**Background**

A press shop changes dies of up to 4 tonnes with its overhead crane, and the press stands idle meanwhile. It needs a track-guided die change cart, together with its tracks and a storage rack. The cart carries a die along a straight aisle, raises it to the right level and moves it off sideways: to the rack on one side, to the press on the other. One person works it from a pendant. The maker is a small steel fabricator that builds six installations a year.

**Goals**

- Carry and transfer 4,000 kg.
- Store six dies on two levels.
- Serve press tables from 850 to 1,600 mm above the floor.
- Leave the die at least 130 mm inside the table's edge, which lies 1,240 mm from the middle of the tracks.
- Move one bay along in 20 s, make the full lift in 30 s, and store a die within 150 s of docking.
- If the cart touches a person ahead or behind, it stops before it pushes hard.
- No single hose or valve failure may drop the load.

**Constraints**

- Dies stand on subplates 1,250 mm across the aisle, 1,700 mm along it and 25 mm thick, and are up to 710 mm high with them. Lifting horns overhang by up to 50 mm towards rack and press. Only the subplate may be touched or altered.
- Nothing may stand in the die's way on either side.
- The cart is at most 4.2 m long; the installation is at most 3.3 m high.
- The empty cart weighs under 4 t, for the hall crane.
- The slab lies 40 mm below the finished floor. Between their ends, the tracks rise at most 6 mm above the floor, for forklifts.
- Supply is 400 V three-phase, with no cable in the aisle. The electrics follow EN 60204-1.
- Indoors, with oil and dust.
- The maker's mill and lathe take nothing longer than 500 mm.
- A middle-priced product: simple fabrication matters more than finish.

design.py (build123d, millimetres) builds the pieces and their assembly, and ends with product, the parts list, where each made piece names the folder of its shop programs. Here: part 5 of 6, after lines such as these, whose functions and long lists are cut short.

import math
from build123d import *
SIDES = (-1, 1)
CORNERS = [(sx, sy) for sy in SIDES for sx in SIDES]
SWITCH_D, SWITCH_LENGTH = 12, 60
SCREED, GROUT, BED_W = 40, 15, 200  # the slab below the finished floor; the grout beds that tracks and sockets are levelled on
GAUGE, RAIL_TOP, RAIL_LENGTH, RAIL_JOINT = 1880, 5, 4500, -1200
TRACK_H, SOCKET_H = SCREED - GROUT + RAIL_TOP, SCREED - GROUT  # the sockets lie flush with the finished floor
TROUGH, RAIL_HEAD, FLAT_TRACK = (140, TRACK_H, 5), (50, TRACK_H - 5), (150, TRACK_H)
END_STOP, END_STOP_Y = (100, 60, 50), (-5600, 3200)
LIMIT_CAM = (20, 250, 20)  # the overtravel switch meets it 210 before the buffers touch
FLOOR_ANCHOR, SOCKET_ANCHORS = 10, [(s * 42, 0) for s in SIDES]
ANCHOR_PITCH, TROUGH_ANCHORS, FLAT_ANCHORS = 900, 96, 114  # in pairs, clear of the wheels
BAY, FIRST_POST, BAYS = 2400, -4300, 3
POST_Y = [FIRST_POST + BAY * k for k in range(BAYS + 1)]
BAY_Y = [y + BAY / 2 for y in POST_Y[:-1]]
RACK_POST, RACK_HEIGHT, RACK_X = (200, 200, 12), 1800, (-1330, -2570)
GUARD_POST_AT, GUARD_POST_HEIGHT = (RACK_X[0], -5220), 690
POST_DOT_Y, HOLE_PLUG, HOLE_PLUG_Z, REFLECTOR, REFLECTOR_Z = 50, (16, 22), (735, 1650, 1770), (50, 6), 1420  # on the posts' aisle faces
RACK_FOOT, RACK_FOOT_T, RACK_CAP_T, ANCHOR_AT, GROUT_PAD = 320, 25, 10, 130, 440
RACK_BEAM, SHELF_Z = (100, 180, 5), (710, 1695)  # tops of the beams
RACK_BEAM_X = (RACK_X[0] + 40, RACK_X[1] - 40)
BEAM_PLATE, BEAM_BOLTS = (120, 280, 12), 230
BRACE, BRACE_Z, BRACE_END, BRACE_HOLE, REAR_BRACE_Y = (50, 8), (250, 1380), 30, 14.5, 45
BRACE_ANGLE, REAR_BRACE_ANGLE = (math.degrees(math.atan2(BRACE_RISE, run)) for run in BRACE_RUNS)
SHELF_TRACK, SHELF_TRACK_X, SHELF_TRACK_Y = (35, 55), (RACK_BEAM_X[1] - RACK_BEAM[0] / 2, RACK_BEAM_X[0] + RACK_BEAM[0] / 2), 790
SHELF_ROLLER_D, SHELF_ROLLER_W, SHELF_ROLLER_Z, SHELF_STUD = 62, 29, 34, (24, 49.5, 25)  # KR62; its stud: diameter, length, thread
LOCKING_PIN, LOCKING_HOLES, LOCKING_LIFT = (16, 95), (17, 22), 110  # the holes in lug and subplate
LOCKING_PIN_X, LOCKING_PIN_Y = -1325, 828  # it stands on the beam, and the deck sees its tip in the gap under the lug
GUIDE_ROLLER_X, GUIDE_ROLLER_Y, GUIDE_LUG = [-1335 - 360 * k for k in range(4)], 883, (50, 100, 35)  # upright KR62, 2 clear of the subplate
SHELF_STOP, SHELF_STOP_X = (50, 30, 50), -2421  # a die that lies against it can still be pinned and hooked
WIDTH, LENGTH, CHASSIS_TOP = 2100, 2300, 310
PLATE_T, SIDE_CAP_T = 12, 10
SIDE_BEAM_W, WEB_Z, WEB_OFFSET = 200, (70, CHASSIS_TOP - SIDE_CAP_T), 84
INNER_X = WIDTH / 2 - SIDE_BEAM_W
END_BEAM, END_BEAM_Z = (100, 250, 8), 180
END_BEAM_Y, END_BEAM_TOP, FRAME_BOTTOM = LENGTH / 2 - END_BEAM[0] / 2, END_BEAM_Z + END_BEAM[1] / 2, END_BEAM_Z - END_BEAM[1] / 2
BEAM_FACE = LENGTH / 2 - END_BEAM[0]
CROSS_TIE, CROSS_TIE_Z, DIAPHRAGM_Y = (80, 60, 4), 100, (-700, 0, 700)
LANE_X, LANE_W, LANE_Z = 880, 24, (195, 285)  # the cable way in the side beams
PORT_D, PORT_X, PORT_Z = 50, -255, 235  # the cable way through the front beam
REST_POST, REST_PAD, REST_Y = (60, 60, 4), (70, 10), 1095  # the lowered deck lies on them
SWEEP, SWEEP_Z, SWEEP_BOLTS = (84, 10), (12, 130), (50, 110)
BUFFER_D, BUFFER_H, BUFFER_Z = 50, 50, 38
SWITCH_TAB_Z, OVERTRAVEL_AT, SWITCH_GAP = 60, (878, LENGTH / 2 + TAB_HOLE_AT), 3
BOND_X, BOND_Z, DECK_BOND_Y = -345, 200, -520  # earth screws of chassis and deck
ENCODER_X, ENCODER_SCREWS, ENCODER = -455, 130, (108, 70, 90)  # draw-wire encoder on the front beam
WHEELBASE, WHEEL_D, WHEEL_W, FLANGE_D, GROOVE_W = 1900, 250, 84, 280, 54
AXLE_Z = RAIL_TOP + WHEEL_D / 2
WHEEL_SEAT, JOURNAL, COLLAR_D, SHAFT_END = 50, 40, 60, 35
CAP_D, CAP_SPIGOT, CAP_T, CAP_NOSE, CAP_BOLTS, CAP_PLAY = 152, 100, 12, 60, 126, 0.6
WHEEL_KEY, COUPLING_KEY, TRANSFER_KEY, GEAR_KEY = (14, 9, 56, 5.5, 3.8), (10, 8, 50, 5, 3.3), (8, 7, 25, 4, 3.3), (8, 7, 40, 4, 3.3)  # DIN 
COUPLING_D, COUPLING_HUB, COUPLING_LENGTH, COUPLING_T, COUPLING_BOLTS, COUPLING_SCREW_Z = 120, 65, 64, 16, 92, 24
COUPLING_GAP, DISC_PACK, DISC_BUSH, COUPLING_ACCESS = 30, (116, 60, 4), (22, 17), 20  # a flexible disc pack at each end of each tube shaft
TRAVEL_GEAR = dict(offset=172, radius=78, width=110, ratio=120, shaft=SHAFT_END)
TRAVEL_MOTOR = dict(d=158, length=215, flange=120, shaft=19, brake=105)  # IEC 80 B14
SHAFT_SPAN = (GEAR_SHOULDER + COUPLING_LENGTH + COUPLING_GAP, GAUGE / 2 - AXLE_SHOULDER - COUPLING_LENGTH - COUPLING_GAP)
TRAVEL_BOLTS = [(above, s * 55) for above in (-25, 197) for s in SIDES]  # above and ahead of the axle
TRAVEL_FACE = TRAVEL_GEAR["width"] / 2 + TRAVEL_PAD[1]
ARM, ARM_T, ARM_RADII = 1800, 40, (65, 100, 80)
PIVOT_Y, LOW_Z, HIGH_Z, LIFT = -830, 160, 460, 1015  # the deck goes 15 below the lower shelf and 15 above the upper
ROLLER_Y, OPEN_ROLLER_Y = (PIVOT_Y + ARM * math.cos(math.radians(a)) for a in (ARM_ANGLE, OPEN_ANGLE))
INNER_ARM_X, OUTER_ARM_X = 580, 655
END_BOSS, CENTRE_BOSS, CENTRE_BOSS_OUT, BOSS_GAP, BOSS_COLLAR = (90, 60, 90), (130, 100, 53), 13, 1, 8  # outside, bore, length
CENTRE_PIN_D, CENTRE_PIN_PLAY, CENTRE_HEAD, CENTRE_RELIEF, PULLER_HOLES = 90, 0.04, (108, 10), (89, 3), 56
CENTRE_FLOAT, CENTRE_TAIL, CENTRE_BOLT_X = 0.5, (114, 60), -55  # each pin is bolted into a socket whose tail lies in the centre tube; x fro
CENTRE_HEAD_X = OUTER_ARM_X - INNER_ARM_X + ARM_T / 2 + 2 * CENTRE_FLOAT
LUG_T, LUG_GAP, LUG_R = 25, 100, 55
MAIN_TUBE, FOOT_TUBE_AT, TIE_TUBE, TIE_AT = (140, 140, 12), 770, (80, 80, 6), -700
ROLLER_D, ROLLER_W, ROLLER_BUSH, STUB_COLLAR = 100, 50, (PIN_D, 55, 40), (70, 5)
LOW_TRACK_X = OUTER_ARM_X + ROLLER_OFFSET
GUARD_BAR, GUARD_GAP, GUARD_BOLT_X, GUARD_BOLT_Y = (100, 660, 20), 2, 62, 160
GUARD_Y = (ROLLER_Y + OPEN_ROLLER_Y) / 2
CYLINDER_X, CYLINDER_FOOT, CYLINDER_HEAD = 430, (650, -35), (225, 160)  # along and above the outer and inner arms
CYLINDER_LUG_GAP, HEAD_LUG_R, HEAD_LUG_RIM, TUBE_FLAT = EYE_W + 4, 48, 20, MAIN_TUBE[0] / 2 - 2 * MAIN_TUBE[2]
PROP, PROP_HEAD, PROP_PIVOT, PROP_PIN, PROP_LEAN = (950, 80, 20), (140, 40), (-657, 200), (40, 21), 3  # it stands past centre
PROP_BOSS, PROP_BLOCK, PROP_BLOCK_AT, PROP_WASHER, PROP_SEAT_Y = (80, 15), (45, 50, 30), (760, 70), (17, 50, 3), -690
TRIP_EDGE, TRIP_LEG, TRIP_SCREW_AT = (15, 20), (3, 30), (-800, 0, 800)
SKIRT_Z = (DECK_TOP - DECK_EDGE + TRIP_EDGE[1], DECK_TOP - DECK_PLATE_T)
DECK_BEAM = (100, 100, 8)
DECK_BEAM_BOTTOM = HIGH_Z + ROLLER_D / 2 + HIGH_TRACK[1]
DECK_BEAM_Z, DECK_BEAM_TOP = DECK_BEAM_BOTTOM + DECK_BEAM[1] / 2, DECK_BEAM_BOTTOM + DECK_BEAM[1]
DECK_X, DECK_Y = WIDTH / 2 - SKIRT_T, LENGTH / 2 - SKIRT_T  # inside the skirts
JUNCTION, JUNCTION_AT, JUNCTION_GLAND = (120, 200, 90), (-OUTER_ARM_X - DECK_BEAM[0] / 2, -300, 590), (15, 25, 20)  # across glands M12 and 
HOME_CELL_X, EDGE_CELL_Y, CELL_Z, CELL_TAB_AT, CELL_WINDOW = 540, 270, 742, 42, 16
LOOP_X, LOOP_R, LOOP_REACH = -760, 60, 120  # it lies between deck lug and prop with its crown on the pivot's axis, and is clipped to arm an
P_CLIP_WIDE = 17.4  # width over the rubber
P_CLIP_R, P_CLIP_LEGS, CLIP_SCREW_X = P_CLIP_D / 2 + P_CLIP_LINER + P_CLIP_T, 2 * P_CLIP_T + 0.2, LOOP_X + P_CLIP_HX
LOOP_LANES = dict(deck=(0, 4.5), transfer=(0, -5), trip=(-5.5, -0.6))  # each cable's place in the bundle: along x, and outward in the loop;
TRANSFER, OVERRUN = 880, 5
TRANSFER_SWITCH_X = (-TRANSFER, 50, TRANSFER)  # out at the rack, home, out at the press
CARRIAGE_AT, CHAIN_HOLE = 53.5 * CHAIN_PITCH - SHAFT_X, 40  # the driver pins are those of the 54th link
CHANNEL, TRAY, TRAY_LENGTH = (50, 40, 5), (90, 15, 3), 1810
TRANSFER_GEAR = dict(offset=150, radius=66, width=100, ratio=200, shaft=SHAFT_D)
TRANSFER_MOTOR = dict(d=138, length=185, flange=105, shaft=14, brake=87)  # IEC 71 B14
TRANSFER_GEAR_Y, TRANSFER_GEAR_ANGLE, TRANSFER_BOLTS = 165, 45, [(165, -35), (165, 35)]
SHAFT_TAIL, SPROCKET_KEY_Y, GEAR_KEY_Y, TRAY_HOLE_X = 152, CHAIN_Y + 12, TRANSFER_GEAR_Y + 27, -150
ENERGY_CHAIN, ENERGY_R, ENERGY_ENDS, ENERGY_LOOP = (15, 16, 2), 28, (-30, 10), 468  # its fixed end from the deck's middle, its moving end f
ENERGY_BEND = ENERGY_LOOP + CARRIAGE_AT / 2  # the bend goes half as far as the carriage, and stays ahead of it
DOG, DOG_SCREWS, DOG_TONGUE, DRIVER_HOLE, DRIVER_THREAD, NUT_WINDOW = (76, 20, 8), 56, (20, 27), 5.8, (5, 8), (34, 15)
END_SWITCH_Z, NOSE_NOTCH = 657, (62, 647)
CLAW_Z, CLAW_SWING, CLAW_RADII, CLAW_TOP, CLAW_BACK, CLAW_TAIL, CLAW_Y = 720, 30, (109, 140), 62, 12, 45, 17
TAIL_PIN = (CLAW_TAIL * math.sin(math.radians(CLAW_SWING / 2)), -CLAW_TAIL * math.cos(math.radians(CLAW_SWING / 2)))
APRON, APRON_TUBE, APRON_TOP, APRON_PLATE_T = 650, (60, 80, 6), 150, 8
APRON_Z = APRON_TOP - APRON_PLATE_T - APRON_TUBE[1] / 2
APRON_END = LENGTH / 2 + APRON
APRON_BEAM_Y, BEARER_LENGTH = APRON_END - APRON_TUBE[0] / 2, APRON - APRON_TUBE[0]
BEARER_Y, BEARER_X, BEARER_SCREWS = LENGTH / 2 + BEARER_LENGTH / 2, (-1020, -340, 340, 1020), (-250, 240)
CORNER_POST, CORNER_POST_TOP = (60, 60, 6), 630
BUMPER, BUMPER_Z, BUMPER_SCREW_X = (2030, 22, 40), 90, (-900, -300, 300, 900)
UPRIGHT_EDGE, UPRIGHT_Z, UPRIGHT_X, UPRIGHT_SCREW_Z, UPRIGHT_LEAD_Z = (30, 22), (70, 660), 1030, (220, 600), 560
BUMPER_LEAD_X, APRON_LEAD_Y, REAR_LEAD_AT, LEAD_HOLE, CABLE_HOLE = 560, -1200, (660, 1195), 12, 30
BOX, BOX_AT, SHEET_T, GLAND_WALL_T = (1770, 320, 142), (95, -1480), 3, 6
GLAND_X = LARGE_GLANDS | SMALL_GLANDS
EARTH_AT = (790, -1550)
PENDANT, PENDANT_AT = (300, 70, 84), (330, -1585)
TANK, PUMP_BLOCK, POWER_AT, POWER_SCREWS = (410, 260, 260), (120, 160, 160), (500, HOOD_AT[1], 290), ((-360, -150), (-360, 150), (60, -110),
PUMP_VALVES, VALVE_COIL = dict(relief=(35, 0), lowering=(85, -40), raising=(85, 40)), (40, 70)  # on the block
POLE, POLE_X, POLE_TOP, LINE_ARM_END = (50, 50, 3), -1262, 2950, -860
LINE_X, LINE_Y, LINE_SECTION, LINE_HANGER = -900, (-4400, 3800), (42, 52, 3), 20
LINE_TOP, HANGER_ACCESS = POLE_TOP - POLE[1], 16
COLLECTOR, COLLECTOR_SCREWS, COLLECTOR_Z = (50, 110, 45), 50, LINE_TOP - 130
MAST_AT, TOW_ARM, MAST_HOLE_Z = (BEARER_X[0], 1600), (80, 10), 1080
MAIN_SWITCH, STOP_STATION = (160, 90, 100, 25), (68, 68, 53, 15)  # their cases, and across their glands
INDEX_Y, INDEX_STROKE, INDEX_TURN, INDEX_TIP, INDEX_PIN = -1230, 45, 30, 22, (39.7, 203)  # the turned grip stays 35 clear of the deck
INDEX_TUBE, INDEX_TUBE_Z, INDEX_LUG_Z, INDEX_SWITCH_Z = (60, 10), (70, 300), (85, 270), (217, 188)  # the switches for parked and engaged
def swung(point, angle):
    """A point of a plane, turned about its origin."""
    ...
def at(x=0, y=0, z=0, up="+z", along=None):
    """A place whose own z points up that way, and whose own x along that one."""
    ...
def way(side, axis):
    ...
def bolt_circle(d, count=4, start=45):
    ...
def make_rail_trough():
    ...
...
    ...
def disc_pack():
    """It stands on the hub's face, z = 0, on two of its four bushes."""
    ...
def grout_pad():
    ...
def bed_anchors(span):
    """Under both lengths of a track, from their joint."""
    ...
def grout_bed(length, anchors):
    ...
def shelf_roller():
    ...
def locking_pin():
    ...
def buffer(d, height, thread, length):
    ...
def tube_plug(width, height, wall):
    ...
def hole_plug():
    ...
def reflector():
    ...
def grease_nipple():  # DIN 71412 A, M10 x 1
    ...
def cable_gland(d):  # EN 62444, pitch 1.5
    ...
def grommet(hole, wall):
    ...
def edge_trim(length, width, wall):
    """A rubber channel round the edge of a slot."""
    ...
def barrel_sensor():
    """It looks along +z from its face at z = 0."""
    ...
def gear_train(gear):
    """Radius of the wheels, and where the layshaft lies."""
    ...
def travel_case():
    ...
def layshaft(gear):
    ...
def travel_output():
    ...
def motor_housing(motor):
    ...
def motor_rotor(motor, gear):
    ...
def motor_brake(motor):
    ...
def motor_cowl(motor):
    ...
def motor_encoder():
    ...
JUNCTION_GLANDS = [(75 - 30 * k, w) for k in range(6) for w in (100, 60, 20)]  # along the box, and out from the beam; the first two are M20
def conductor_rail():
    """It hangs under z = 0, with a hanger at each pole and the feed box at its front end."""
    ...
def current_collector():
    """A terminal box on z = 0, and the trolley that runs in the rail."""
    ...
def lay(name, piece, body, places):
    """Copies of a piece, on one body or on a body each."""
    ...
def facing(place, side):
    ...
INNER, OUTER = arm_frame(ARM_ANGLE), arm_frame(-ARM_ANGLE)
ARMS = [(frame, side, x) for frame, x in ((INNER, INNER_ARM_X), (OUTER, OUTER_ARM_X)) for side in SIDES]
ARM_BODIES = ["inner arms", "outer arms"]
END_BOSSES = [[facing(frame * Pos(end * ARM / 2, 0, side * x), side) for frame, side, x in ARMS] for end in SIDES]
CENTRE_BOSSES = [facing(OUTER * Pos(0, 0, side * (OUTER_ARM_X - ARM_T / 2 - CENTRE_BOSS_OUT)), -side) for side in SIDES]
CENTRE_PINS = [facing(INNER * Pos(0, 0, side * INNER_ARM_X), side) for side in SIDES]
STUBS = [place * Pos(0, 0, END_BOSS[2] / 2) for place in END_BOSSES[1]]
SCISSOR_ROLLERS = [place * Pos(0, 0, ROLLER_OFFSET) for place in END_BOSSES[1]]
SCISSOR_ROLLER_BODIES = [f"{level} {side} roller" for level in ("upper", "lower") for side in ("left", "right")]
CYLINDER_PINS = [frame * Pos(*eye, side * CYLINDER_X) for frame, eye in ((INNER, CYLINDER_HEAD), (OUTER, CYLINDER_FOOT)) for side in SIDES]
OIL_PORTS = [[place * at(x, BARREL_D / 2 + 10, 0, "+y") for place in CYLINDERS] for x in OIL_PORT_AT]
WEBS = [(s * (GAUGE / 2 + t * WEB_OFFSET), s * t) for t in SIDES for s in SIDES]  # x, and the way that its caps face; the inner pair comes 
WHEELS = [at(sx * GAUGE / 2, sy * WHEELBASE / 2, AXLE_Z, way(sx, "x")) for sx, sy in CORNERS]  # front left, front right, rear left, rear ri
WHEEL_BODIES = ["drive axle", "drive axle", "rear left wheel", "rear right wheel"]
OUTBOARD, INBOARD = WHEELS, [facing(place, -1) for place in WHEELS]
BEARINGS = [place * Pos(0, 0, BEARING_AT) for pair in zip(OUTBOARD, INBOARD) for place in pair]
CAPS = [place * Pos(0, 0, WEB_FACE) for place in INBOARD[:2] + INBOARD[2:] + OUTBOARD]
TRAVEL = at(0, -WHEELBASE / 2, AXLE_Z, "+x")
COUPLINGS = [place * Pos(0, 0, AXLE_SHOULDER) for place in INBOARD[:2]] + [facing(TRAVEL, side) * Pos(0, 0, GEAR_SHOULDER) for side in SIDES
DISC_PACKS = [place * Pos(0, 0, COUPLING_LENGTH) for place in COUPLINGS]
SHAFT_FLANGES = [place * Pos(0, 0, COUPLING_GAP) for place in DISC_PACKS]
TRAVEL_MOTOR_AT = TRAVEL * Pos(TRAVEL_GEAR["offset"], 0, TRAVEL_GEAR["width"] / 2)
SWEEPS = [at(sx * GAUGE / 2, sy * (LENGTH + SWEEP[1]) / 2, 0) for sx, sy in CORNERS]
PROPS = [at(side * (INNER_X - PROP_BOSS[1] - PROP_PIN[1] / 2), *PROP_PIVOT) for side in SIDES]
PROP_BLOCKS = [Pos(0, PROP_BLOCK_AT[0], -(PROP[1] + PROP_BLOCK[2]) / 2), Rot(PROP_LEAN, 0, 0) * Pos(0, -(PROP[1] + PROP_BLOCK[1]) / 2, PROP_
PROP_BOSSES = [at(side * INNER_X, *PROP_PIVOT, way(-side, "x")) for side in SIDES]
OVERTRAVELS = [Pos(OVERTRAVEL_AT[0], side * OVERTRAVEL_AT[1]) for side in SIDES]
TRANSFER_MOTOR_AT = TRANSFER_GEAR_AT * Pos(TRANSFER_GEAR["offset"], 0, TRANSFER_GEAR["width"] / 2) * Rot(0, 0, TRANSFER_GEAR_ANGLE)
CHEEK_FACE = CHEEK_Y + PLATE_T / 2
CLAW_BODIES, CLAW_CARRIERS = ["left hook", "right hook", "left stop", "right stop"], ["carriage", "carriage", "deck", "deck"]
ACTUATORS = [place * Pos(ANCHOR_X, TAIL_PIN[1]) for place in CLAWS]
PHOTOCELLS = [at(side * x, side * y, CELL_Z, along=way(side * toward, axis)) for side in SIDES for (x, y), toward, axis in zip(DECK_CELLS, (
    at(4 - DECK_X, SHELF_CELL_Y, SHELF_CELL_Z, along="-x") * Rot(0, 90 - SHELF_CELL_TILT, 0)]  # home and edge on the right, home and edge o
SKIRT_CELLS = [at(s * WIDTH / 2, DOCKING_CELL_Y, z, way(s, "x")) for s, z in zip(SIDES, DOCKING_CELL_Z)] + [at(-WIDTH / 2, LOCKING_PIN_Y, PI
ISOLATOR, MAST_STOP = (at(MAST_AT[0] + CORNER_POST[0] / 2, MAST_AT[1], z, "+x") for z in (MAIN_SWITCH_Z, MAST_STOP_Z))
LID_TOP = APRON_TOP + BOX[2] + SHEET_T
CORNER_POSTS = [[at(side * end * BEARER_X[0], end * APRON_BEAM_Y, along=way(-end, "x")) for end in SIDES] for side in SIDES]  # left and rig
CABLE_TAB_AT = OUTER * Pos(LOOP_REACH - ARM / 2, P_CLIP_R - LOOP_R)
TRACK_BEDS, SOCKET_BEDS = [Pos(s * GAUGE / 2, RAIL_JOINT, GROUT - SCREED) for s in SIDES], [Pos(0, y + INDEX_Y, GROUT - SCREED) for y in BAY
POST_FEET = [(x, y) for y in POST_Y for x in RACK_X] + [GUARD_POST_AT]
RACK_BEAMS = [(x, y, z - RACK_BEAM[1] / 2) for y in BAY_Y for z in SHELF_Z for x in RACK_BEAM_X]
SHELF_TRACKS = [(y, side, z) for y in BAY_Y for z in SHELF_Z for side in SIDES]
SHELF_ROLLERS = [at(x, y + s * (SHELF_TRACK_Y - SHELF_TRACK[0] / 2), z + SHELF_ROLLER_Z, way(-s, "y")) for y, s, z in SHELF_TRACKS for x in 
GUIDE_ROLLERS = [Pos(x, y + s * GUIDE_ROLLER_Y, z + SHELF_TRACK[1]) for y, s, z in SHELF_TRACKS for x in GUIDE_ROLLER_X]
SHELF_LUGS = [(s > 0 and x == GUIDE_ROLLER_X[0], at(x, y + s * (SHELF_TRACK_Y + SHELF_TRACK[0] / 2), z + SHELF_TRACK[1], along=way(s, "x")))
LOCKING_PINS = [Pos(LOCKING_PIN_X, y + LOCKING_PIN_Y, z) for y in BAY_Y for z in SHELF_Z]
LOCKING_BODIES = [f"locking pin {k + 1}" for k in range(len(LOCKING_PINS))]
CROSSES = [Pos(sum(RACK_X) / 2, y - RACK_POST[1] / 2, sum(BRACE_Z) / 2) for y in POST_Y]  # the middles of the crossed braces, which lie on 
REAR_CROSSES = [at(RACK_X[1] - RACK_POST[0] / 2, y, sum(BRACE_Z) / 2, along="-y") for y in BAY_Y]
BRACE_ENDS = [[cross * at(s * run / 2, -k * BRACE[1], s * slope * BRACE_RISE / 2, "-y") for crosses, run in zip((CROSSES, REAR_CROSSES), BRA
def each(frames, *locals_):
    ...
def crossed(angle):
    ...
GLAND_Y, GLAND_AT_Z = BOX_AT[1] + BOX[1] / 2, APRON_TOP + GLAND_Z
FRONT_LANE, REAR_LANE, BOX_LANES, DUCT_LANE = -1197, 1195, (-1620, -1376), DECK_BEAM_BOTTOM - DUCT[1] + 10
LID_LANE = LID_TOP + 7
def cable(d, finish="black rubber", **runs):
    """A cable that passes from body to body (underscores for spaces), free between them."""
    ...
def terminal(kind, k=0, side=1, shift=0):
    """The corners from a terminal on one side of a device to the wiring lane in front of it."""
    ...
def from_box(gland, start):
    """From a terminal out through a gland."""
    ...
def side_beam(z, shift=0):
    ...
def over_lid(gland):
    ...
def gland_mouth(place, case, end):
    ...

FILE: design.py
def box_wiring():
    links = [(6, ("breaker", 0), ("contactor", 0)), (6, ("contactor", 1), ("inverter", 0)), (6, ("contactor", 1), ("inverter", 1)), (6, ("breaker", 1), ("contactor", 2)), (4, ("breaker", 0), ("supply", 0)),
             (4, ("contactor", 0), ("contactor", 1)), (4, ("contactor", 1), ("breaker", 1)), (4, ("supply", 0), ("fuse", 0)), (4, ("fuse", 0), ("controller", 0)), (4, ("fuse", 0), ("relay", 0)),
             (4, ("fuse", 0), ("terminals", 0)), (4, ("relay", 0), ("contactor", 0)), (6, ("controller", 0), ("terminals", 0)), (4, ("controller", 0), ("inverter", 0)), (4, ("controller", 0), ("contactor", 2)),
             (4, ("relay", 0), ("contactor", 1)), (4, ("relay", 0), ("controller", 0)), (4, ("fuse", 0), ("edge relay", 0)), (4, ("edge relay", 0), ("controller", 0)), (4, ("controller", 0), ("driver", 0)),
             (4, ("relay", 0), ("inverter", 0)), (4, ("relay", 0), ("inverter", 1)), (4, ("relay", 0), ("terminals", 0)), (4, ("controller", 0), ("raise driver", 0))]
    switched = [(("fuse", 0), ("contactor", 0)), (("contactor", 0), ("contactor", 1)), (("contactor", 1), ("terminals", 0)),  # 24 V for claws and valves, through the fourth poles
                (("contactor", 1), ("raise driver", 0)), (("contactor", 1), ("edge relay", 0)), (("edge relay", 0), ("driver", 0))]
    wires = [cable(d, chassis=terminal(*a, -1) + terminal(*b, -1)[::-1]) for d, a, b in links] + [cable(4, "red plastic", chassis=terminal(*a, 1, 6) + terminal(*b, 1, -6)[::-1]) for a, b in switched]
    earth = (EARTH_AT[0] - 6, EARTH_AT[1], APRON_TOP + GLAND_WALL_T + 2.5)
    return wires + [
        cable(4, "green plastic", chassis=[earth, (740, *earth[1:]), (740, BOX_LANES[0], earth[2]), *terminal("terminals", 0, -1, 100)[::-1]]),
        cable(4, "green plastic", chassis=[(820, GLAND_Y - 30, GLAND_AT_Z), (820, EARTH_AT[1] + 60, GLAND_AT_Z), (820, EARTH_AT[1] + 30, earth[2]), (EARTH_AT[0] + 4, EARTH_AT[1] + 4, earth[2])]),  # the supply's earth core
        cable(5, "green plastic", chassis=from_box("earth", terminal("terminals", 0, 1, 115))[:-1] + [(BOND_X, -LENGTH / 2 - 3, GLAND_AT_Z), (BOND_X, -LENGTH / 2 - 3, BOND_Z + 6)])]


def chassis_wiring():
    (mast_x, mast_y), (block_x, block_y, _), collector_z = MAST_AT, POWER_AT, COLLECTOR_Z + COLLECTOR[2] / 2
    motor_z, encoder_x = AXLE_Z + TRAVEL_GEAR["offset"], GLAND_X["encoder"]
    (switch_x, switch_y), switch_top = OVERTRAVEL_AT, LOW_Z + ROLLER_D / 2 + SWITCH_GAP + SWITCH_LENGTH
    supply_x, pendant_z = GLAND_X["supply"], LID_TOP + PENDANT[2] / 2
    (switch_out, switch_in), mast_stop = [gland_mouth(ISOLATOR, MAIN_SWITCH, end) for end in SIDES], gland_mouth(MAST_STOP, STOP_STATION, -1)
    mast_front, on_plate = mast_y - CORNER_POST[1] / 2 - 3, APRON_TOP + 3
    wires = [
        cable(13, chassis=[switch_in, (*switch_in[:2], MAST_HOLE_Z - 4), (mast_x - 14, mast_y + 12, MAST_HOLE_Z - 4), (mast_x, mast_y, MAST_HOLE_Z + 500), (mast_x, mast_y, COLLECTOR_Z + 85),
                           (mast_x, mast_y + 170, COLLECTOR_Z + 85), (LINE_X, mast_y + 170, collector_z), (LINE_X, mast_y + COLLECTOR[1] / 2, collector_z)]),
        cable(13, chassis=from_box("supply", terminal("breaker"))[:-1] + [(supply_x, GLAND_Y + 45, GLAND_AT_Z), (LANE_X, -LENGTH / 2 - 5, 262), (LANE_X, REAR_LANE + 10, 262),
                                                                          (-600, REAR_LANE + 10, 262), (-800, REAR_LANE + 10, on_plate + 4), (switch_out[0], REAR_LANE + 10, on_plate + 4), (*switch_out[:2], on_plate + 4), switch_out]),
        cable(5, chassis=from_box("mast_stop", terminal("relay", 0, 1, -7)) + side_beam(222, 4) + [
            (-600, REAR_LANE, 222), (-800, REAR_LANE, on_plate), (mast_x, REAR_LANE, on_plate), (mast_x, mast_front, on_plate),
            (mast_x, mast_front, mast_stop[2] - 90), (mast_stop[0], mast_front, mast_stop[2] - 90), (*mast_stop[:2], mast_stop[2] - 30), mast_stop]),
        cable(11, chassis=from_box("pump", terminal("contactor", 2)) + side_beam(245) + [(595, REAR_LANE, 245), (595, 1325, 245), (595, 1325, 410), (690, 1325, 410), (690, block_y - 40, 410)]),
        cable(5, chassis=from_box("rear", terminal("relay", 0, 1, 15)) + side_beam(222, -4) + [(*REAR_LEAD_AT, 222), (*REAR_LEAD_AT, BUMPER_Z), (BUMPER_LEAD_X, REAR_LANE + 100, BUMPER_Z), (BUMPER_LEAD_X, APRON_END, BUMPER_Z)]),
        cable(5, chassis=from_box("bumper", terminal("terminals", 0, 1, -80)) + [(-BUMPER_LEAD_X, FRONT_LANE, BUMPER_Z), (-BUMPER_LEAD_X, -APRON_END, BUMPER_Z)]),
        cable(10, chassis=from_box("travel", terminal("inverter", 0, 1, -30)) + [(GLAND_X["travel"], FRONT_LANE, 400), (125, -BEAM_FACE, 400), (125, -WHEELBASE / 2 - 40, 400)]),
        cable(7, chassis=from_box("encoder", terminal("inverter", 0, 1, 30)) + [(encoder_x, FRONT_LANE, 380), (encoder_x, -WHEELBASE / 2, 380), (encoder_x, -WHEELBASE / 2, motor_z + 29)]),
        cable(6, chassis=from_box("height", terminal("terminals", 0, 1, 80)) + [(GLAND_X["height"], FRONT_LANE, 350), (GLAND_X["height"], -END_BEAM_Y - ENCODER[1] / 2, 350)]),
        *[cable(4, chassis=from_box(gland, terminal("controller", 0, 1, shift))[:-1] + [(GLAND_X[gland], INDEX_Y, GLAND_AT_Z), (-110, INDEX_Y, z), (-INDEX_PIN[0] / 2 - 1.5 - SWITCH_LENGTH, INDEX_Y, z)])
          for gland, shift, z in zip(("parked", "engaged"), (25, -35), INDEX_SWITCH_Z)],
        cable(9, chassis=from_box("pendant", terminal("terminals", 0, 1, 40)) + over_lid("pendant")[:1] + [
            (GLAND_X["pendant"], -1370, LID_LANE), (110, -1370, LID_LANE), (110, -1470, LID_LANE + 10), (-400, -1470, LID_LANE + 30), (-400, -1610, LID_LANE), (-100, -1610, LID_LANE),
            (40, PENDANT_AT[1], pendant_z), (PENDANT_AT[0] - PENDANT[0] / 2, PENDANT_AT[1], pendant_z)]),
    ]
    for gland, driver, shift, x in (("lowering", "driver", -4, 575), ("raising", "raise driver", 4, 565)):
        valve, top = (block_x + PUMP_VALVES[gland][0], block_y + PUMP_VALVES[gland][1]), POWER_AT[2] + PUMP_BLOCK[2] / 2 + VALVE_COIL[1]
        wires.append(cable(6.5, chassis=from_box(gland, terminal(driver, 0, 1, 5)) + side_beam(232, shift) + [(x, REAR_LANE, 232), (x, 1360, 232), (x, 1360, top + 50 + shift), (*valve, top + 50 + shift), (*valve, top)]))
    for side, gland, start, edge in ((-1, "left", terminal("terminals", 0, 1, -120), -740), (1, "right", terminal("relay"), 860)):
        x, z = side * UPRIGHT_X, UPRIGHT_LEAD_Z
        wires.append(cable(8, chassis=from_box(gland, start) + over_lid(gland) + [(GLAND_X[gland], -1480, LID_LANE), (edge, -1580, LID_LANE), (side * 990, -1660, 370), (x, -1690, z), (x, -APRON_END, z)]))
        floor, behind = APRON_TOP + 3, APRON_END - CORNER_POST[1] - 25
        wires.append(cable(5, chassis=from_box(f"rear_{gland}", terminal("relay", 0, 1, -15)) + side_beam(273, 3 * side) + [
            (5 * side, REAR_LANE, 273), (5 * side, REAR_LANE + 100, floor), (5 * side, APRON_BEAM_Y, floor), (side * 960, APRON_BEAM_Y, floor), (side * 960, behind, 300), (x, behind, 420), (x, behind, z), (x, APRON_END, z)]))
    for side, y, end, height in ((-1, OPEN_ROLLER_Y, "ahead", "raised"), (1, ROLLER_Y, "behind", "lowered")):
        wires.append(cable(4, chassis=from_box(end, terminal("controller", 0, 1, -25)) + [
            (switch_x, FRONT_LANE, 204), *[(switch_x, switch_y, 204)] * (side > 0), (switch_x, side * switch_y, 165), (switch_x, side * switch_y, RAIL_TOP + LIMIT_CAM[2] + SWITCH_GAP + SWITCH_LENGTH)]))
        x, top = 6 - INNER_X + 3 * (side + 1), CHASSIS_TOP + 2
        wires.append(cable(4, chassis=from_box(height, terminal("terminals", 0, 1, -100)) + [
            (GLAND_X[height], FRONT_LANE, top), (x, FRONT_LANE, top), (x, y, top), (-LOW_TRACK_X, y, top), (-LOW_TRACK_X, y, switch_top)]))
    return wires

def pivot_loop(across, outward):
    """The corners of a cable of the loop: through the arm's clip up to the pivot's axis, and from the deck's clip to behind the prop seat."""
    x, r, z = LOOP_X + across, LOOP_R + outward, DECK_BEAM_BOTTOM - P_CLIP_R + outward
    bend = [(LOOP_REACH, -r), *[swung((-r / math.cos(math.pi / 8), 0), angle) for angle in (67.5, 22.5)], (-r, 0)]  # along and above the arm, from the middle of the bend
    return [OUTER * Pos(LOOP_R - ARM / 2 + u, v, x) for u, v in bend], [(x, PIVOT_Y + LOOP_REACH - P_CLIP_WIDE / 2, z), (x, PROP_SEAT_Y + DECK_BEAM[0] - outward, z)]


def deck_wiring():
    (beam_x, box_y, box_z), reach, wires = JUNCTION_AT, JUNCTION_GLAND[2], []
    glands = iter((beam_x - w, box_y + u) for u, w in JUNCTION_GLANDS)

    def drop(lane=None):
        """From the next gland under the junction box, and on into a lane of the duct."""
        x, y = next(glands)
        return [(x, y, box_z - JUNCTION[2] / 2 - reach), (x, y, DUCT_LANE)] + ([] if lane is None else [(beam_x - 45, lane, DUCT_LANE)])

    for d, gland, start, shift in ((10, "deck", terminal("terminals", 0, 1, -20), -10), (9, "transfer", terminal("inverter", 1), 10), (5, "trip", terminal("edge relay"), 0)):
        x, entry_x = GLAND_X[gland], beam_x - 40 + 1.5 * shift
        to_box, to_edge = [(entry_x, -490, box_z + 25), (entry_x, box_y - JUNCTION[1] / 2 - reach, box_z + 25)], [(60 - DECK_X, -480, SKIRT_Z[0] + 15), (TRIP_LEG[0] - DECK_X, -480, SKIRT_Z[0] + 15)]
        on_arm, on_deck = pivot_loop(*LOOP_LANES[gland])
        wires.append(cable(  # the loop at each pivot is long enough for the full lift
            d, chassis=from_box(gland, start)[:-1] + [(x, GLAND_Y + 50, GLAND_AT_Z), (PORT_X + shift, -LENGTH / 2 - 30, PORT_Z), (PORT_X + shift, -1000, PORT_Z), (-420, -1000, 310), (-INNER_ARM_X + shift, -1000, 310), (-INNER_ARM_X + shift, -930, 300)],
            inner_arms=[INNER * Pos(-780, 82, -INNER_ARM_X + shift), INNER * Pos(-100, 112, -INNER_ARM_X + shift), INNER * Pos(90, 125, -INNER_ARM_X + shift)],
            outer_arms=[OUTER * Pos(-60, 135, -730 - shift), OUTER * Pos(-140, 135, -730 - shift), OUTER * Pos(-300, 30 + shift, -685), OUTER * Pos(-590, 30 + shift, -685), *on_arm],
            deck=[*on_deck, *(to_edge if gland == "trip" else to_box)]))
    motor, switch_y, tray = TRANSFER_MOTOR_AT.position, -CHEEK_FACE - DOG[2] - 2 - SWITCH_LENGTH, DECK_BEAM_TOP + TRAY[2] + ENERGY_CHAIN[1] / 2
    wires += [
        cable(9, deck=drop(28) + [(775, 28, DUCT_LANE), (775, 200, 500), (775, TRANSFER_GEAR_Y + TRANSFER_GEAR["width"] + 30, 500)]),
        cable(7, deck=drop(19) + [(745, 19, DUCT_LANE), (745, 120, 470), (745, 620, 470), (motor.X, 620, motor.Z), (motor.X, motor.Y + TRANSFER_MOTOR["length"] + 105, motor.Z)]),
    ]
    plug = lambda k: {f"{CLAW_BODIES[k]} actuator": [ACTUATORS[k] * Pos(2, 38), ACTUATORS[k] * Pos(12, 38)]}
    bend = [swung((ENERGY_R / math.cos(math.pi / 8), 0), 45 * k - 67.5) for k in range(4)]
    for k, (y, z) in enumerate(((-4, tray - 2.6), (4, tray + 2.6))):  # the hooks' leads run through the energy chain
        wires.append(cable(5, deck=drop(y) + [(TRAY_HOLE_X, y, DUCT_LANE), (TRAY_HOLE_X, y, tray + 6), (TRAY_HOLE_X + 80, -ENERGY_R, z), *[(ENERGY_BEND + u, v, z) for u, v in bend], (ENERGY_BEND - 30, ENERGY_R, z)],
                           carriage=[(CARRIAGE_AT + 40, ENERGY_R, z), (CARRIAGE_AT - 14, ENERGY_R, z), (CARRIAGE_AT - 14, 10, 680), ACTUATORS[k] * Pos(-30, 38), ACTUATORS[k] * Pos(-4, 38)], **plug(k)))
    wires.append(cable(4, deck=drop(-28) + [(TRANSFER, -28, DUCT_LANE), (TRANSFER, -200, DUCT_LANE), (TRANSFER, -200, END_SWITCH_Z), (TRANSFER, switch_y, END_SWITCH_Z)]))
    right_home, right_edge, left_home, left_edge, shelf = ([place * Pos(0, 0, -SWITCH_LENGTH - lead) for lead in (30, 0)] for place in PHOTOCELLS)
    for lane, (tail, cell) in ((-10, right_home), (10, left_home)):
        wires.append(cable(4, deck=drop(lane) + [(tail.position.X, lane, DUCT_LANE), (tail.position.X, lane, DECK_BEAM_BOTTOM + 10), (tail.position.X, tail.position.Y, DECK_BEAM_BOTTOM + 10), cell]))
    wires.append(cable(4, deck=drop(-22) + [(990, -22, DUCT_LANE), (right_edge[0].position.X, -EDGE_CELL_Y, DUCT_LANE), right_edge[1]]))
    for tail, cell in (left_edge, shelf):
        wires.append(cable(4, deck=drop() + [(-960, -200, DUCT_LANE), (tail.position.X, tail.position.Y, DUCT_LANE), tail, cell]))
    for k, start in ((3, drop(-16) + [(1010, -16, DUCT_LANE)]), (2, drop() + [(-1010, box_y, DUCT_LANE)])):
        wires.append(cable(5, deck=start + [ACTUATORS[k] * Pos(-30, DUCT_LANE - CLAW_Z - TAIL_PIN[1]), ACTUATORS[k] * Pos(-30, 38), ACTUATORS[k] * Pos(-8, 38)], **plug(k)))
    home_x, under_skirt = TRANSFER_SWITCH_X[1], [(10 - DECK_X, y, DUCT_LANE) for y in (box_y, LOCKING_PIN_Y - 60)]
    wires.append(cable(4, deck=drop(35) + [(home_x, 35, DUCT_LANE), (home_x, 35, DECK_BEAM_BOTTOM + 10), (home_x, -160, DECK_BEAM_BOTTOM + 10), (home_x, -160, END_SWITCH_Z), (home_x, switch_y, END_SWITCH_Z)]))
    for place, start in zip(SKIRT_CELLS, (drop(), drop(-34) + [(950, -34, DUCT_LANE)], drop() + under_skirt)):
        tail, cell = (place * Pos(0, 0, -SWITCH_LENGTH - lead) for lead in (40, 0))
        wires.append(cable(4, deck=start + [(tail.position.X, tail.position.Y, DUCT_LANE), tail, cell]))
    wires += [
        cable(4, deck=drop() + [(-TRANSFER, -200, DUCT_LANE), (-TRANSFER, -200, END_SWITCH_Z), (-TRANSFER, switch_y, END_SWITCH_Z)]),
        cable(5, "green plastic", deck=drop() + [(beam_x - 4, DECK_BOND_Y, 520), (beam_x - 4, DECK_BOND_Y, box_z - 6)]),
    ]
    for sx, sy in CORNERS[1:]:  # the four trip edges lie in series
        x, y, z = sx * (DECK_X - TRIP_LEG[0]), sy * (DECK_Y - TRIP_LEG[0]), SKIRT_Z[0] + 15
        wires.append(cable(4, deck=[(x, y - sy * 50, z), (x - sx * 50, y - sy * 50, z), (x - sx * 50, y, z)]))
    return wires


def hoses():
    """Each cylinder's hose and valve lead leave the rear beam on the far side, in a bow that is long enough for the full lift."""
    listed = []
    for side, x, z, port, gland in zip(SIDES, (545, 515), (335, 355), OIL_PORTS[0], ("left_seat", "right_seat")):
        pump = [(x, POWER_AT[1] - PUMP_BLOCK[1] / 2, z), (x, END_BEAM_Y + 10 * side, z)]
        box = from_box(gland, terminal("driver", 0, 1, 15)) + side_beam(213, 4 * side) + [(x + 60, REAR_LANE, 213), (x + 60, REAR_LANE, z), (x + 20, END_BEAM_Y - 30, z)]
        for d, start, beside, reach, radius in ((16, pump, 0, 22, 23), (5, box, 14, 64, 18)):
            valve, along = (port * Pos(0, 0, reach)).position, [(-side * (470 - beside), start[-1][1], z)] * (side > 0)
            listed.append(cable(d, chassis=start + along + [(-side * (230 - beside), 470 + beside, z + 40), (0, 470 + beside, z + 40)],
                                barrels=[(side * 280, valve.Y, valve.Z), (side * (CYLINDER_X - radius), valve.Y, valve.Z)]))
    return listed


def pin_chains():
    """From each locking pin's ring to the nearest beam bolt."""
    ring_z, front = LOCKING_PIN[1] + 19, SHELF_TRACK_X[1] - LOCKING_PIN_X + 12
    bolt = (RACK_BEAM_X[0] - LOCKING_PIN_X + 12, (BAY - RACK_POST[1]) / 2 - BEAM_PLATE[2] - 4 - LOCKING_PIN_Y, (BEAM_BOLTS - RACK_BEAM[1]) / 2)
    return [cable(8, "zinc steel", **{body: [place * Pos(22, 4, ring_z), place * Pos(40, 36, ring_z - 5)]}, floor=[place * Pos(*p) for p in ((front, 100, 20), (front, 165, -130), (front, 230, 50), bolt)])
            for body, place in zip(LOCKING_BODIES, LOCKING_PINS)]


def cables():
    wire_y = DECK_BEAM[0] / 2 - DECK_Y
    return box_wiring() + chassis_wiring() + deck_wiring() + hoses() + pin_chains() + [
        cable(1, "steel", chassis=[(ENCODER_X, wire_y, END_BEAM_TOP + ENCODER[2]), (ENCODER_X, wire_y, END_BEAM_TOP + ENCODER[2] + 10)], deck=[(ENCODER_X, wire_y, DECK_BEAM_BOTTOM - 30), (ENCODER_X, wire_y, DECK_BEAM_BOTTOM - 20)])]


if __name__ == "__main__":
    assembly = Compound(children=[
        *lay("Trough bed", grout_bed(2 * RAIL_LENGTH, bed_anchors(TROUGH_ANCHORS)), "floor", TRACK_BEDS[:1]),  # Trough bed
        *lay("Track bed", grout_bed(2 * RAIL_LENGTH, bed_anchors(FLAT_ANCHORS)), "floor", TRACK_BEDS[1:]),  # Track bed
        *lay("Socket bed", grout_bed(BED_W, SOCKET_ANCHORS), "floor", SOCKET_BEDS),  # Socket bed
        *lay("Rail trough", make_rail_trough(), "floor", [at(-GAUGE / 2, RAIL_JOINT + s * RAIL_LENGTH / 2, RAIL_TOP - TROUGH[1], along="+y") for s in SIDES]),  # Rail trough
        *lay("Guide rail", make_guide_rail(), "floor", [Pos(-GAUGE / 2, RAIL_JOINT + s * RAIL_LENGTH / 2, RAIL_TOP - RAIL_HEAD[1] / 2) for s in SIDES]),  # Guide rail
        *lay("Flat track", make_flat_track(), "floor", [Pos(GAUGE / 2, RAIL_JOINT + s * RAIL_LENGTH / 2, RAIL_TOP - FLAT_TRACK[1] / 2) for s in SIDES]),  # Flat track
        *lay("End stop", make_end_stop(), "floor", [Pos(sx * GAUGE / 2, END_STOP_Y[sy > 0] + sy * END_STOP[1] / 2, RAIL_TOP + END_STOP[2] / 2) for sx, sy in CORNERS]),  # End stop
        *lay("Limit cam", make_limit_cam(), "floor", [Pos(OVERTRAVEL_AT[0], y - s * LIMIT_CAM[1] / 2, RAIL_TOP + LIMIT_CAM[2] / 2) for s, y in zip(SIDES, END_STOP_Y)]),  # Limit cam
        *lay("Index socket", make_index_socket(), "floor", [Pos(0, y + INDEX_Y) for y in BAY_Y]),  # Index socket
        *lay("Trough anchor", hex_bolt(FLOOR_ANCHOR, TROUGH[2] + GROUT), "floor", each(TRACK_BEDS[:1], *[Pos(x, y, TROUGH[2]) for x, y in bed_anchors(TROUGH_ANCHORS)])),  # Trough anchor
        *lay("Track anchor", sunk_screw(FLOOR_ANCHOR, TRACK_H + GROUT), "floor", each(TRACK_BEDS[1:], *[Pos(x, y, TRACK_H) for x, y in bed_anchors(FLAT_ANCHORS)])),  # Track anchor
        *lay("Socket anchor", sunk_screw(FLOOR_ANCHOR, SOCKET_H + GROUT), "floor", each(SOCKET_BEDS, *[Pos(x, y, SOCKET_H) for x, y in SOCKET_ANCHORS])),  # Socket anchor
        *lay("Grout pad", grout_pad(), "floor", [Pos(x, y) for x, y in POST_FEET]),  # Grout pad
        *lay("Rack foot", make_rack_foot(), "floor", [Pos(x, y) for x, y in POST_FEET]),  # Rack foot
        *lay("Rack anchor", hex_bolt(20, RACK_FOOT_T + SCREED), "floor", [Pos(x + s * ANCHOR_AT, y + s * ANCHOR_AT, RACK_FOOT_T) for x, y in POST_FEET for s in SIDES]),  # Rack anchor
        *lay("Rack post", make_rack_post(), "floor", [Pos(RACK_X[0], y) for y in POST_Y]),  # Rack post
        *lay("Hole plug", hole_plug(), "floor", [at(RACK_X[0] + RACK_POST[0] / 2, y + POST_DOT_Y, z, "+x") for y in POST_Y for z in HOLE_PLUG_Z]),  # Hole plug
        *lay("Post reflector", reflector(), "floor", [at(RACK_X[0] + RACK_POST[0] / 2, y, REFLECTOR_Z, "+x") for y in POST_Y[1:]]),  # Post reflector
        *lay("Rear post", make_rear_post(), "floor", [at(RACK_X[1], y, along="-x") for y in POST_Y]),  # Rear post
        *lay("Guard post", make_guard_post(), "floor", [Pos(*GUARD_POST_AT)]),  # Guard post
        *lay("Rack cap", make_rack_cap(), "floor", [Pos(x, y, (GUARD_POST_HEIGHT if (x, y) == GUARD_POST_AT else RACK_HEIGHT) - RACK_CAP_T) for x, y in POST_FEET]),  # Rack cap
        *lay("Line pole", make_line_pole(), "floor", [Pos(POLE_X, y, RACK_HEIGHT) for y in POST_Y]),  # Line pole
        *lay("Line arm", make_line_arm(), "floor", [Pos(LINE_X, y, POLE_TOP - POLE[1] / 2) for y in POST_Y]),  # Line arm
        *lay("Pole plug", tube_plug(*POLE), "floor", [Pos(POLE_X, y, POLE_TOP) for y in POST_Y]),  # Pole plug
        *lay("Arm plug", tube_plug(*POLE), "floor", [at(LINE_ARM_END, y, POLE_TOP - POLE[1] / 2, "+x") for y in POST_Y]),  # Arm plug
        *lay("Conductor rail", conductor_rail(), "floor", [Pos(LINE_X, 0, LINE_TOP)]),  # Conductor rail
        *lay("Hanger screw", cap_screw(8, 16), "floor", [Pos(LINE_X, y, LINE_TOP + POLE[2]) for y in POST_Y]),  # Hanger screw
        *lay("Rack tie", make_rack_tie(), "floor", [at(sum(RACK_X) / 2, y, z - RACK_BEAM[1] / 2, along=way(y - FIRST_POST, "x")) for y in POST_Y for z in SHELF_Z]),  # Rack tie
        *lay("Brace", make_brace(), "floor", each(CROSSES, *crossed(BRACE_ANGLE))),  # Brace
        *lay("Rear brace", make_rear_brace(), "floor", each(REAR_CROSSES, *crossed(REAR_BRACE_ANGLE))),  # Rear brace
        *lay("Brace packer", make_brace_packer(), "floor", each(BRACE_ENDS[1], Pos(0, 0, -2 * BRACE[1]))),  # Brace packer
        *lay("Brace bolt", hex_bolt(12, 30), "floor", BRACE_ENDS[0] + BRACE_ENDS[1]),  # Brace bolt
        *lay("Rack beam", make_rack_beam(), "floor", [Pos(*place) for place in RACK_BEAMS]),  # Rack beam
        *lay("Beam plate", make_beam_plate(), "floor", [Pos(x, y + s * (BAY - RACK_POST[1] - BEAM_PLATE[2]) / 2, z) for x, y, z in RACK_BEAMS for s in SIDES]),  # Beam plate
        *lay("Beam bolt", hex_bolt(12, 25), "floor", [at(x, y + s * ((BAY - RACK_POST[1]) / 2 - BEAM_PLATE[2]), z + t * BEAM_BOLTS / 2, way(-s, "y")) for x, y, z in RACK_BEAMS for s in SIDES for t in SIDES]),  # Beam bolt
        *lay("Shelf track", make_shelf_track(), "floor", [Pos(SHELF_TRACK_X[0], y + s * SHELF_TRACK_Y, z) for y, s, z in SHELF_TRACKS]),  # Shelf track
        *lay("Shelf stop", make_shelf_stop(), "floor", [Pos(SHELF_STOP_X, y + s * SHELF_TRACK_Y, z + SHELF_TRACK[1] + SHELF_STOP[2] / 2) for y, s, z in SHELF_TRACKS]),  # Shelf stop
        *lay("Shelf roller", shelf_roller(), "floor", SHELF_ROLLERS),  # Shelf roller
        *lay("Shelf roller nut", hex_nut(SHELF_STUD[0], 36, 12), "floor", each(SHELF_ROLLERS, at(z=-SHELF_TRACK[0], up="-z"))),  # Shelf roller nut
        *lay("Guide lug", make_guide_lug(), "floor", [place for pinned, place in SHELF_LUGS if not pinned]),  # Guide lug
        *lay("Pin lug", make_pin_lug(), "floor", [place for pinned, place in SHELF_LUGS if pinned]),  # Pin lug
        *lay("Guide roller", shelf_roller(), "floor", GUIDE_ROLLERS),  # Guide roller
        *lay("Guide roller nut", hex_nut(SHELF_STUD[0], 36, 12), "floor", each(GUIDE_ROLLERS, at(z=-GUIDE_LUG[2], up="-z"))),  # Guide roller nut
        *lay("Locking pin", locking_pin(), LOCKING_BODIES, LOCKING_PINS),  # Locking pin

        *lay("Side web", make_side_web(), "chassis", [Pos(x) for x, _ in WEBS]),  # Side web
        *lay("Wheel boss", make_wheel_boss(), "chassis", [at(x + out * PLATE_T / 2, s * WHEELBASE / 2, AXLE_Z, way(out, "x")) for x, out in WEBS for s in SIDES]),  # Wheel boss
        *lay("Side cap", make_side_cap(), "chassis", [Pos(s * (WIDTH - SIDE_BEAM_W) / 2, 0, WEB_Z[1]) for s in SIDES]),  # Side cap
        *lay("Diaphragm", make_diaphragm(), "chassis", [at(s * GAUGE / 2, y, along=way(s, "x")) for s in SIDES for y in DIAPHRAGM_Y]),  # Diaphragm
        *lay("End plate", make_end_plate(), "chassis", [at(sx * GAUGE / 2, sy * (LENGTH - PLATE_T) / 2, along=way(sx, "x")) for sx, sy in CORNERS]),  # End plate
        *lay("Front beam", make_front_beam(), "chassis", [Pos(0, -END_BEAM_Y, END_BEAM_Z)]),  # Front beam
        *lay("Rear beam", make_rear_beam(), "chassis", [Pos(0, END_BEAM_Y, END_BEAM_Z)]),  # Rear beam
        *lay("Cross tie", make_cross_tie(), "chassis", [Pos(0, 0, CROSS_TIE_Z)]),  # Cross tie
        *lay("Rest post", make_rest_post(), "chassis", [Pos(sx * OUTER_ARM_X, sy * REST_Y, END_BEAM_TOP) for sx, sy in CORNERS]),  # Rest post
        *lay("Rest pad", make_rest_pad(), "chassis", [Pos(sx * OUTER_ARM_X, sy * REST_Y, DECK_BEAM_BOTTOM - REST_PAD[1]) for sx, sy in CORNERS]),  # Rest pad
        *lay("Chassis lug", make_chassis_lug(), "chassis", [Pos(s * INNER_ARM_X + t * (LUG_GAP + LUG_T) / 2, PIVOT_Y, LOW_Z) for s in SIDES for t in SIDES]),  # Chassis lug
        *lay("Lower track", make_lower_track(), "chassis", [Pos(s * LOW_TRACK_X, CROSS_TIE[0] / 2, LOW_Z - ROLLER_D / 2) for s in SIDES]),  # Lower track
        *lay("Track bracket", make_track_bracket(), "chassis", [at(s * LOW_TRACK_X, GUARD_Y + t * GUARD_BOLT_Y, LOW_Z - ROLLER_D / 2, along=way(s, "x")) for s in SIDES for t in SIDES]),  # Track bracket
        *lay("Travel bracket", make_travel_bracket(), "chassis", [Pos(-TRAVEL_FACE - PLATE_T / 2, -WHEELBASE / 2, AXLE_Z)]),  # Travel bracket
        *lay("Prop boss", make_prop_boss(), "chassis", PROP_BOSSES),  # Prop boss
        *lay("Prop block", make_prop_block(), "chassis", each([Pos(s * (INNER_X - PROP_BLOCK[0] / 2), *PROP_PIVOT) for s in SIDES], *PROP_BLOCKS)),  # Prop block
        *lay("Service prop", make_service_prop(), ["left prop", "right prop"], PROPS),  # Service prop
        *lay("Prop washer", ring(*PROP_WASHER), "chassis", each(PROP_BOSSES, Pos(0, 0, PROP_BOSS[1] + PROP_PIN[1]))),  # Prop washer
        *lay("Prop bolt, thread lock", hex_bolt(16, 30), "chassis", each(PROP_BOSSES, Pos(0, 0, PROP_BOSS[1] + PROP_PIN[1] + PROP_WASHER[2]))),  # Prop bolt, thread lock
        *lay("Bearer", make_bearer(), "chassis", [at(x, s * BEARER_Y, APRON_Z, along=way(s, "x")) for s in SIDES for x in BEARER_X]),  # Bearer
        *lay("Apron beam", make_apron_beam(), "chassis", [at(0, s * APRON_BEAM_Y, APRON_Z, along=way(s, "x")) for s in SIDES]),  # Apron beam
        *lay("Left post", make_left_post(), "chassis", CORNER_POSTS[0]),  # Left post
        *lay("Right post", make_right_post(), "chassis", CORNER_POSTS[1]),  # Right post
        *lay("Post plug", tube_plug(*CORNER_POST), "chassis", [Pos(sx * BEARER_X[-1], sy * APRON_BEAM_Y, CORNER_POST_TOP) for sx, sy in CORNERS]),  # Post plug
        *lay("Beam plug", tube_plug(*APRON_TUBE), "chassis", [at(sx * WIDTH / 2, sy * APRON_BEAM_Y, APRON_Z, way(sx, "x"), "+y") for sx, sy in CORNERS]),  # Beam plug
        *lay("Grommet", grommet(LEAD_HOLE, CORNER_POST[2]), "chassis", [at(s * BUMPER_LEAD_X, s * (APRON_END - APRON_TUBE[0]), BUMPER_Z, way(-s, "y")) for s in SIDES] + [at(sx * UPRIGHT_X, sy * (APRON_END - CORNER_POST[1]), UPRIGHT_LEAD_Z, way(-sy, "y")) for sx, sy in CORNERS]),  # Grommet
        *lay("Mast", make_mast(), "chassis", [Pos(*MAST_AT)]),  # Mast
        *lay("Tow arm", make_tow_arm(), "chassis", [Pos(*MAST_AT, COLLECTOR_Z)]),  # Tow arm
        *lay("Mast grommet", grommet(CABLE_HOLE, CORNER_POST[2]), "chassis", [at(MAST_AT[0] + CORNER_POST[0] / 2, MAST_AT[1], MAST_HOLE_Z, "+x")]),  # Mast grommet
        *lay("Mast gland", cable_gland(20), "chassis", [Pos(*MAST_AT, COLLECTOR_Z)]),  # Mast gland
        *lay("Port grommet", grommet(PORT_D, END_BEAM[2]), "chassis", [at(PORT_X, s * END_BEAM[0] / 2 - END_BEAM_Y, PORT_Z, way(s, "y")) for s in SIDES]),  # Port grommet
        *lay("Lane trim", edge_trim(LANE_Z[1] - LANE_Z[0], LANE_W, PLATE_T), "chassis", [at(LANE_X, s * LENGTH / 2, sum(LANE_Z) / 2, way(s, "y")) for s in SIDES]),  # Lane trim
        *lay("Current collector", current_collector(), "chassis", [Pos(LINE_X, MAST_AT[1], COLLECTOR_Z)]),  # Current collector
        *lay("Collector screw", cap_screw(8, 20), "chassis", [at(LINE_X, MAST_AT[1] + s * COLLECTOR_SCREWS / 2, COLLECTOR_Z - TOW_ARM[1], "-z") for s in SIDES]),  # Collector screw
        *lay("Front plate", make_front_plate(), "chassis", [Pos(0, 0, APRON_TOP - APRON_PLATE_T)]),  # Front plate
        *lay("Rear plate", make_rear_plate(), "chassis", [Pos(0, 0, APRON_TOP - APRON_PLATE_T)]),  # Rear plate
        *lay("Plate grommet", grommet(CABLE_HOLE, APRON_PLATE_T), "chassis", [Pos(-BUMPER_LEAD_X, APRON_LEAD_Y, APRON_TOP), Pos(*REAR_LEAD_AT, APRON_TOP)]),  # Plate grommet
        *lay("Apron screw", sunk_screw(6, 16), "chassis", [Pos(x, y, APRON_TOP) for s in SIDES for x, y in apron_screws(s)]),  # Apron screw
        *lay("Rail sweep", make_rail_sweep(), "chassis", SWEEPS),  # Rail sweep
        *lay("Sweep bolt", hex_bolt(10, 25), "chassis", [at(sx * GAUGE / 2 + t * SWEEP_BOLTS[0] / 2, sy * (LENGTH / 2 + SWEEP[1]), SWEEP_BOLTS[1], way(sy, "y")) for sx, sy in CORNERS for t in SIDES]),  # Sweep bolt
        *lay("Travel buffer", buffer(BUFFER_D, BUFFER_H, 10, 10), "chassis", [at(sx * GAUGE / 2, sy * (LENGTH / 2 + SWEEP[1]), BUFFER_Z, way(sy, "y")) for sx, sy in CORNERS]),  # Travel buffer
        *lay("Switch tab", make_switch_tab(), "chassis", [at(OVERTRAVEL_AT[0], s * LENGTH / 2, SWITCH_TAB_Z, along=way(s, "x")) for s in SIDES]),  # Switch tab
        *lay("Overtravel switch", barrel_sensor(), "chassis", each(OVERTRAVELS, at(z=RAIL_TOP + LIMIT_CAM[2] + SWITCH_GAP, up="-z"))),  # Overtravel switch

        *lay("Guide wheel", make_guide_wheel(), WHEEL_BODIES[0::2], WHEELS[0::2]),  # Guide wheel
        *lay("Plain wheel", make_plain_wheel(), WHEEL_BODIES[1::2], WHEELS[1::2]),  # Plain wheel

        *lay("Drive axle", make_drive_axle(), WHEEL_BODIES[:2], WHEELS[:2]),  # Drive axle
        *lay("Idler axle", make_idler_axle(), WHEEL_BODIES[2:], WHEELS[2:]),  # Idler axle
        *lay("Wheel key", parallel_key(WHEEL_KEY, WHEEL_SEAT), WHEEL_BODIES, WHEELS),  # Wheel key
        *lay("Wheel spacer", make_wheel_spacer(), WHEEL_BODIES, INBOARD),  # Wheel spacer
        *lay("Wheel bearing inner ring", wheel_bearing_inner(), WHEEL_BODIES, BEARINGS),  # Wheel bearing inner ring
        *lay("Wheel bearing outer ring", wheel_bearing_outer(), "chassis", BEARINGS),  # Wheel bearing outer ring
        *lay("Open cap", make_open_cap(), "chassis", CAPS[:2]),  # Open cap
        *lay("Blind cap", make_blind_cap(), "chassis", CAPS[2:]),  # Blind cap
        *lay("Cap bolt, thread lock", hex_bolt(12, 30), "chassis", each(CAPS, *[Pos(u, v, CAP_T) for u, v in bolt_circle(CAP_BOLTS)])),  # Cap bolt, thread lock
        *lay("Coupling hub", make_coupling_hub(), "drive axle", COUPLINGS),  # Coupling hub
        *lay("Coupling key", parallel_key(COUPLING_KEY, SHAFT_END), "drive axle", each(COUPLINGS, Pos(0, 0, COUPLING_LENGTH / 2))),  # Coupling key
        *lay("Coupling set screw, thread lock", set_screw(8, 12), "drive axle", each(COUPLINGS, at(SHAFT_END / 2 + COUPLING_KEY[1] - COUPLING_KEY[3] + 12, 0, COUPLING_SCREW_Z, "+x"))),  # Coupling set screw, thread lock
        *lay("Shaft flange", make_shaft_flange(), "drive axle", SHAFT_FLANGES),  # Shaft flange
        *lay("Drive tube", make_drive_tube(), "drive axle", [Pos(s * sum(SHAFT_SPAN) / 2, -WHEELBASE / 2, AXLE_Z) for s in SIDES]),  # Drive tube
        *lay("Disc pack", disc_pack(), "drive axle", DISC_PACKS),  # Disc pack
        *lay("Coupling screw, thread lock", cap_screw(12, 35), "drive axle", each(DISC_PACKS, *[Pos(u, v, DISC_BUSH[1]) for u, v in coupling_screws(0)])),  # Coupling screw, thread lock
        *lay("Disc pack screw, thread lock", cap_screw(12, 35), "drive axle", each(SHAFT_FLANGES, *[at(u, v, -DISC_BUSH[1], "-z") for u, v in coupling_screws(1)])),  # Disc pack screw, thread lock
        *lay("Travel gear case", travel_case(), "chassis", [TRAVEL]),  # Travel gear case
        *lay("Travel gear output", travel_output(), "drive axle", [TRAVEL]),  # Travel gear output
        *lay("Travel layshaft", layshaft(TRAVEL_GEAR), "travel layshaft", [TRAVEL * Pos(gear_train(TRAVEL_GEAR)[1], 0)]),  # Travel layshaft
        *lay("Travel motor stator", motor_housing(TRAVEL_MOTOR), "chassis", [TRAVEL_MOTOR_AT]),  # Travel motor stator
        *lay("Travel motor rotor", motor_rotor(TRAVEL_MOTOR, TRAVEL_GEAR), "travel rotor", [TRAVEL_MOTOR_AT]),  # Travel motor rotor
        *lay("Travel brake", motor_brake(TRAVEL_MOTOR), "chassis", [TRAVEL_MOTOR_AT * Pos(0, 0, TRAVEL_MOTOR["length"])]),  # Travel brake
        *lay("Travel motor cowl", motor_cowl(TRAVEL_MOTOR), "chassis", [TRAVEL_MOTOR_AT * Pos(0, 0, TRAVEL_MOTOR["length"])]),  # Travel motor cowl
        *lay("Travel encoder", motor_encoder(), "chassis", [TRAVEL_MOTOR_AT * Pos(0, 0, TRAVEL_MOTOR["length"] + 70)]),  # Travel encoder
        *lay("Travel gear bolt, thread lock", hex_bolt(12, 30), "chassis", [TRAVEL * at(u, v, -TRAVEL_FACE - PLATE_T, "-z") for u, v in TRAVEL_BOLTS]),  # Travel gear bolt, thread lock

        *lay("Scissor arm", make_scissor_arm(), ARM_BODIES, [frame * Pos(0, 0, side * x) for frame, side, x in ARMS]),  # Scissor arm
        *lay("End boss", make_end_boss(), ARM_BODIES * 2, END_BOSSES[0] + END_BOSSES[1]),  # End boss
        *lay("Centre boss", make_centre_boss(), "outer arms", CENTRE_BOSSES),  # Centre boss
        *lay("Centre socket", make_centre_socket(), "inner arms", CENTRE_PINS),  # Centre socket
        *lay("Centre tube", make_centre_tube(), "inner arms", [INNER]),  # Centre tube
        *lay("Inner tie", make_inner_tie(), "inner arms", [INNER * Pos(TIE_AT, 0)]),  # Inner tie
        *lay("Head lug", make_head_lug(), "inner arms", each(CYLINDER_PINS[:2], *[Pos(0, 0, s * (CYLINDER_LUG_GAP + LUG_T) / 2) for s in SIDES])),  # Head lug
        *lay("Foot tube", make_foot_tube(), "outer arms", [OUTER * Pos(FOOT_TUBE_AT, 0)]),  # Foot tube
        *lay("Outer tie", make_outer_tie(), "outer arms", [OUTER * Pos(TIE_AT, 0)]),  # Outer tie
        *lay("Cable tab", make_cable_tab(), "outer arms", [CABLE_TAB_AT * at(z=-OUTER_ARM_X - ARM_T / 2, up="+y", along="+x")]),  # Cable tab
        *lay("Foot lug", make_foot_lug(), "outer arms", each(CYLINDER_PINS[2:], *[Pos(0, 0, s * (CYLINDER_LUG_GAP + LUG_T) / 2) for s in SIDES])),  # Foot lug
        *lay("Pivot bush", make_pivot_bush(), ARM_BODIES, [facing(place, s) * Pos(0, 0, END_BOSS[2] / 2) for place in END_BOSSES[0] for s in SIDES]),  # Pivot bush
        *lay("Centre bush", make_centre_bush(), "outer arms", CENTRE_BOSSES),  # Centre bush
        *lay("Centre pin", make_centre_pin(), "inner arms", CENTRE_PINS),  # Centre pin
        *lay("Centre pin bolt, thread lock", hex_bolt(12, 45), "inner arms", each(CENTRE_PINS, at(-MAIN_TUBE[0] / 2, 0, CENTRE_BOLT_X, "-x"))),  # Centre pin bolt, thread lock
        *lay("Centre nipple", grease_nipple(), "inner arms", each(CENTRE_PINS, Pos(0, 0, CENTRE_HEAD_X + CENTRE_HEAD[1]))),  # Centre nipple
        *lay("Roller stub", make_roller_stub(), ARM_BODIES, STUBS),  # Roller stub
        *lay("Scissor roller", make_scissor_roller(), SCISSOR_ROLLER_BODIES, SCISSOR_ROLLERS),  # Scissor roller
        *lay("Roller bush", ring(*ROLLER_BUSH), SCISSOR_ROLLER_BODIES, each(SCISSOR_ROLLERS, Pos(0, 0, -ROLLER_BUSH[2] / 2))),  # Roller bush
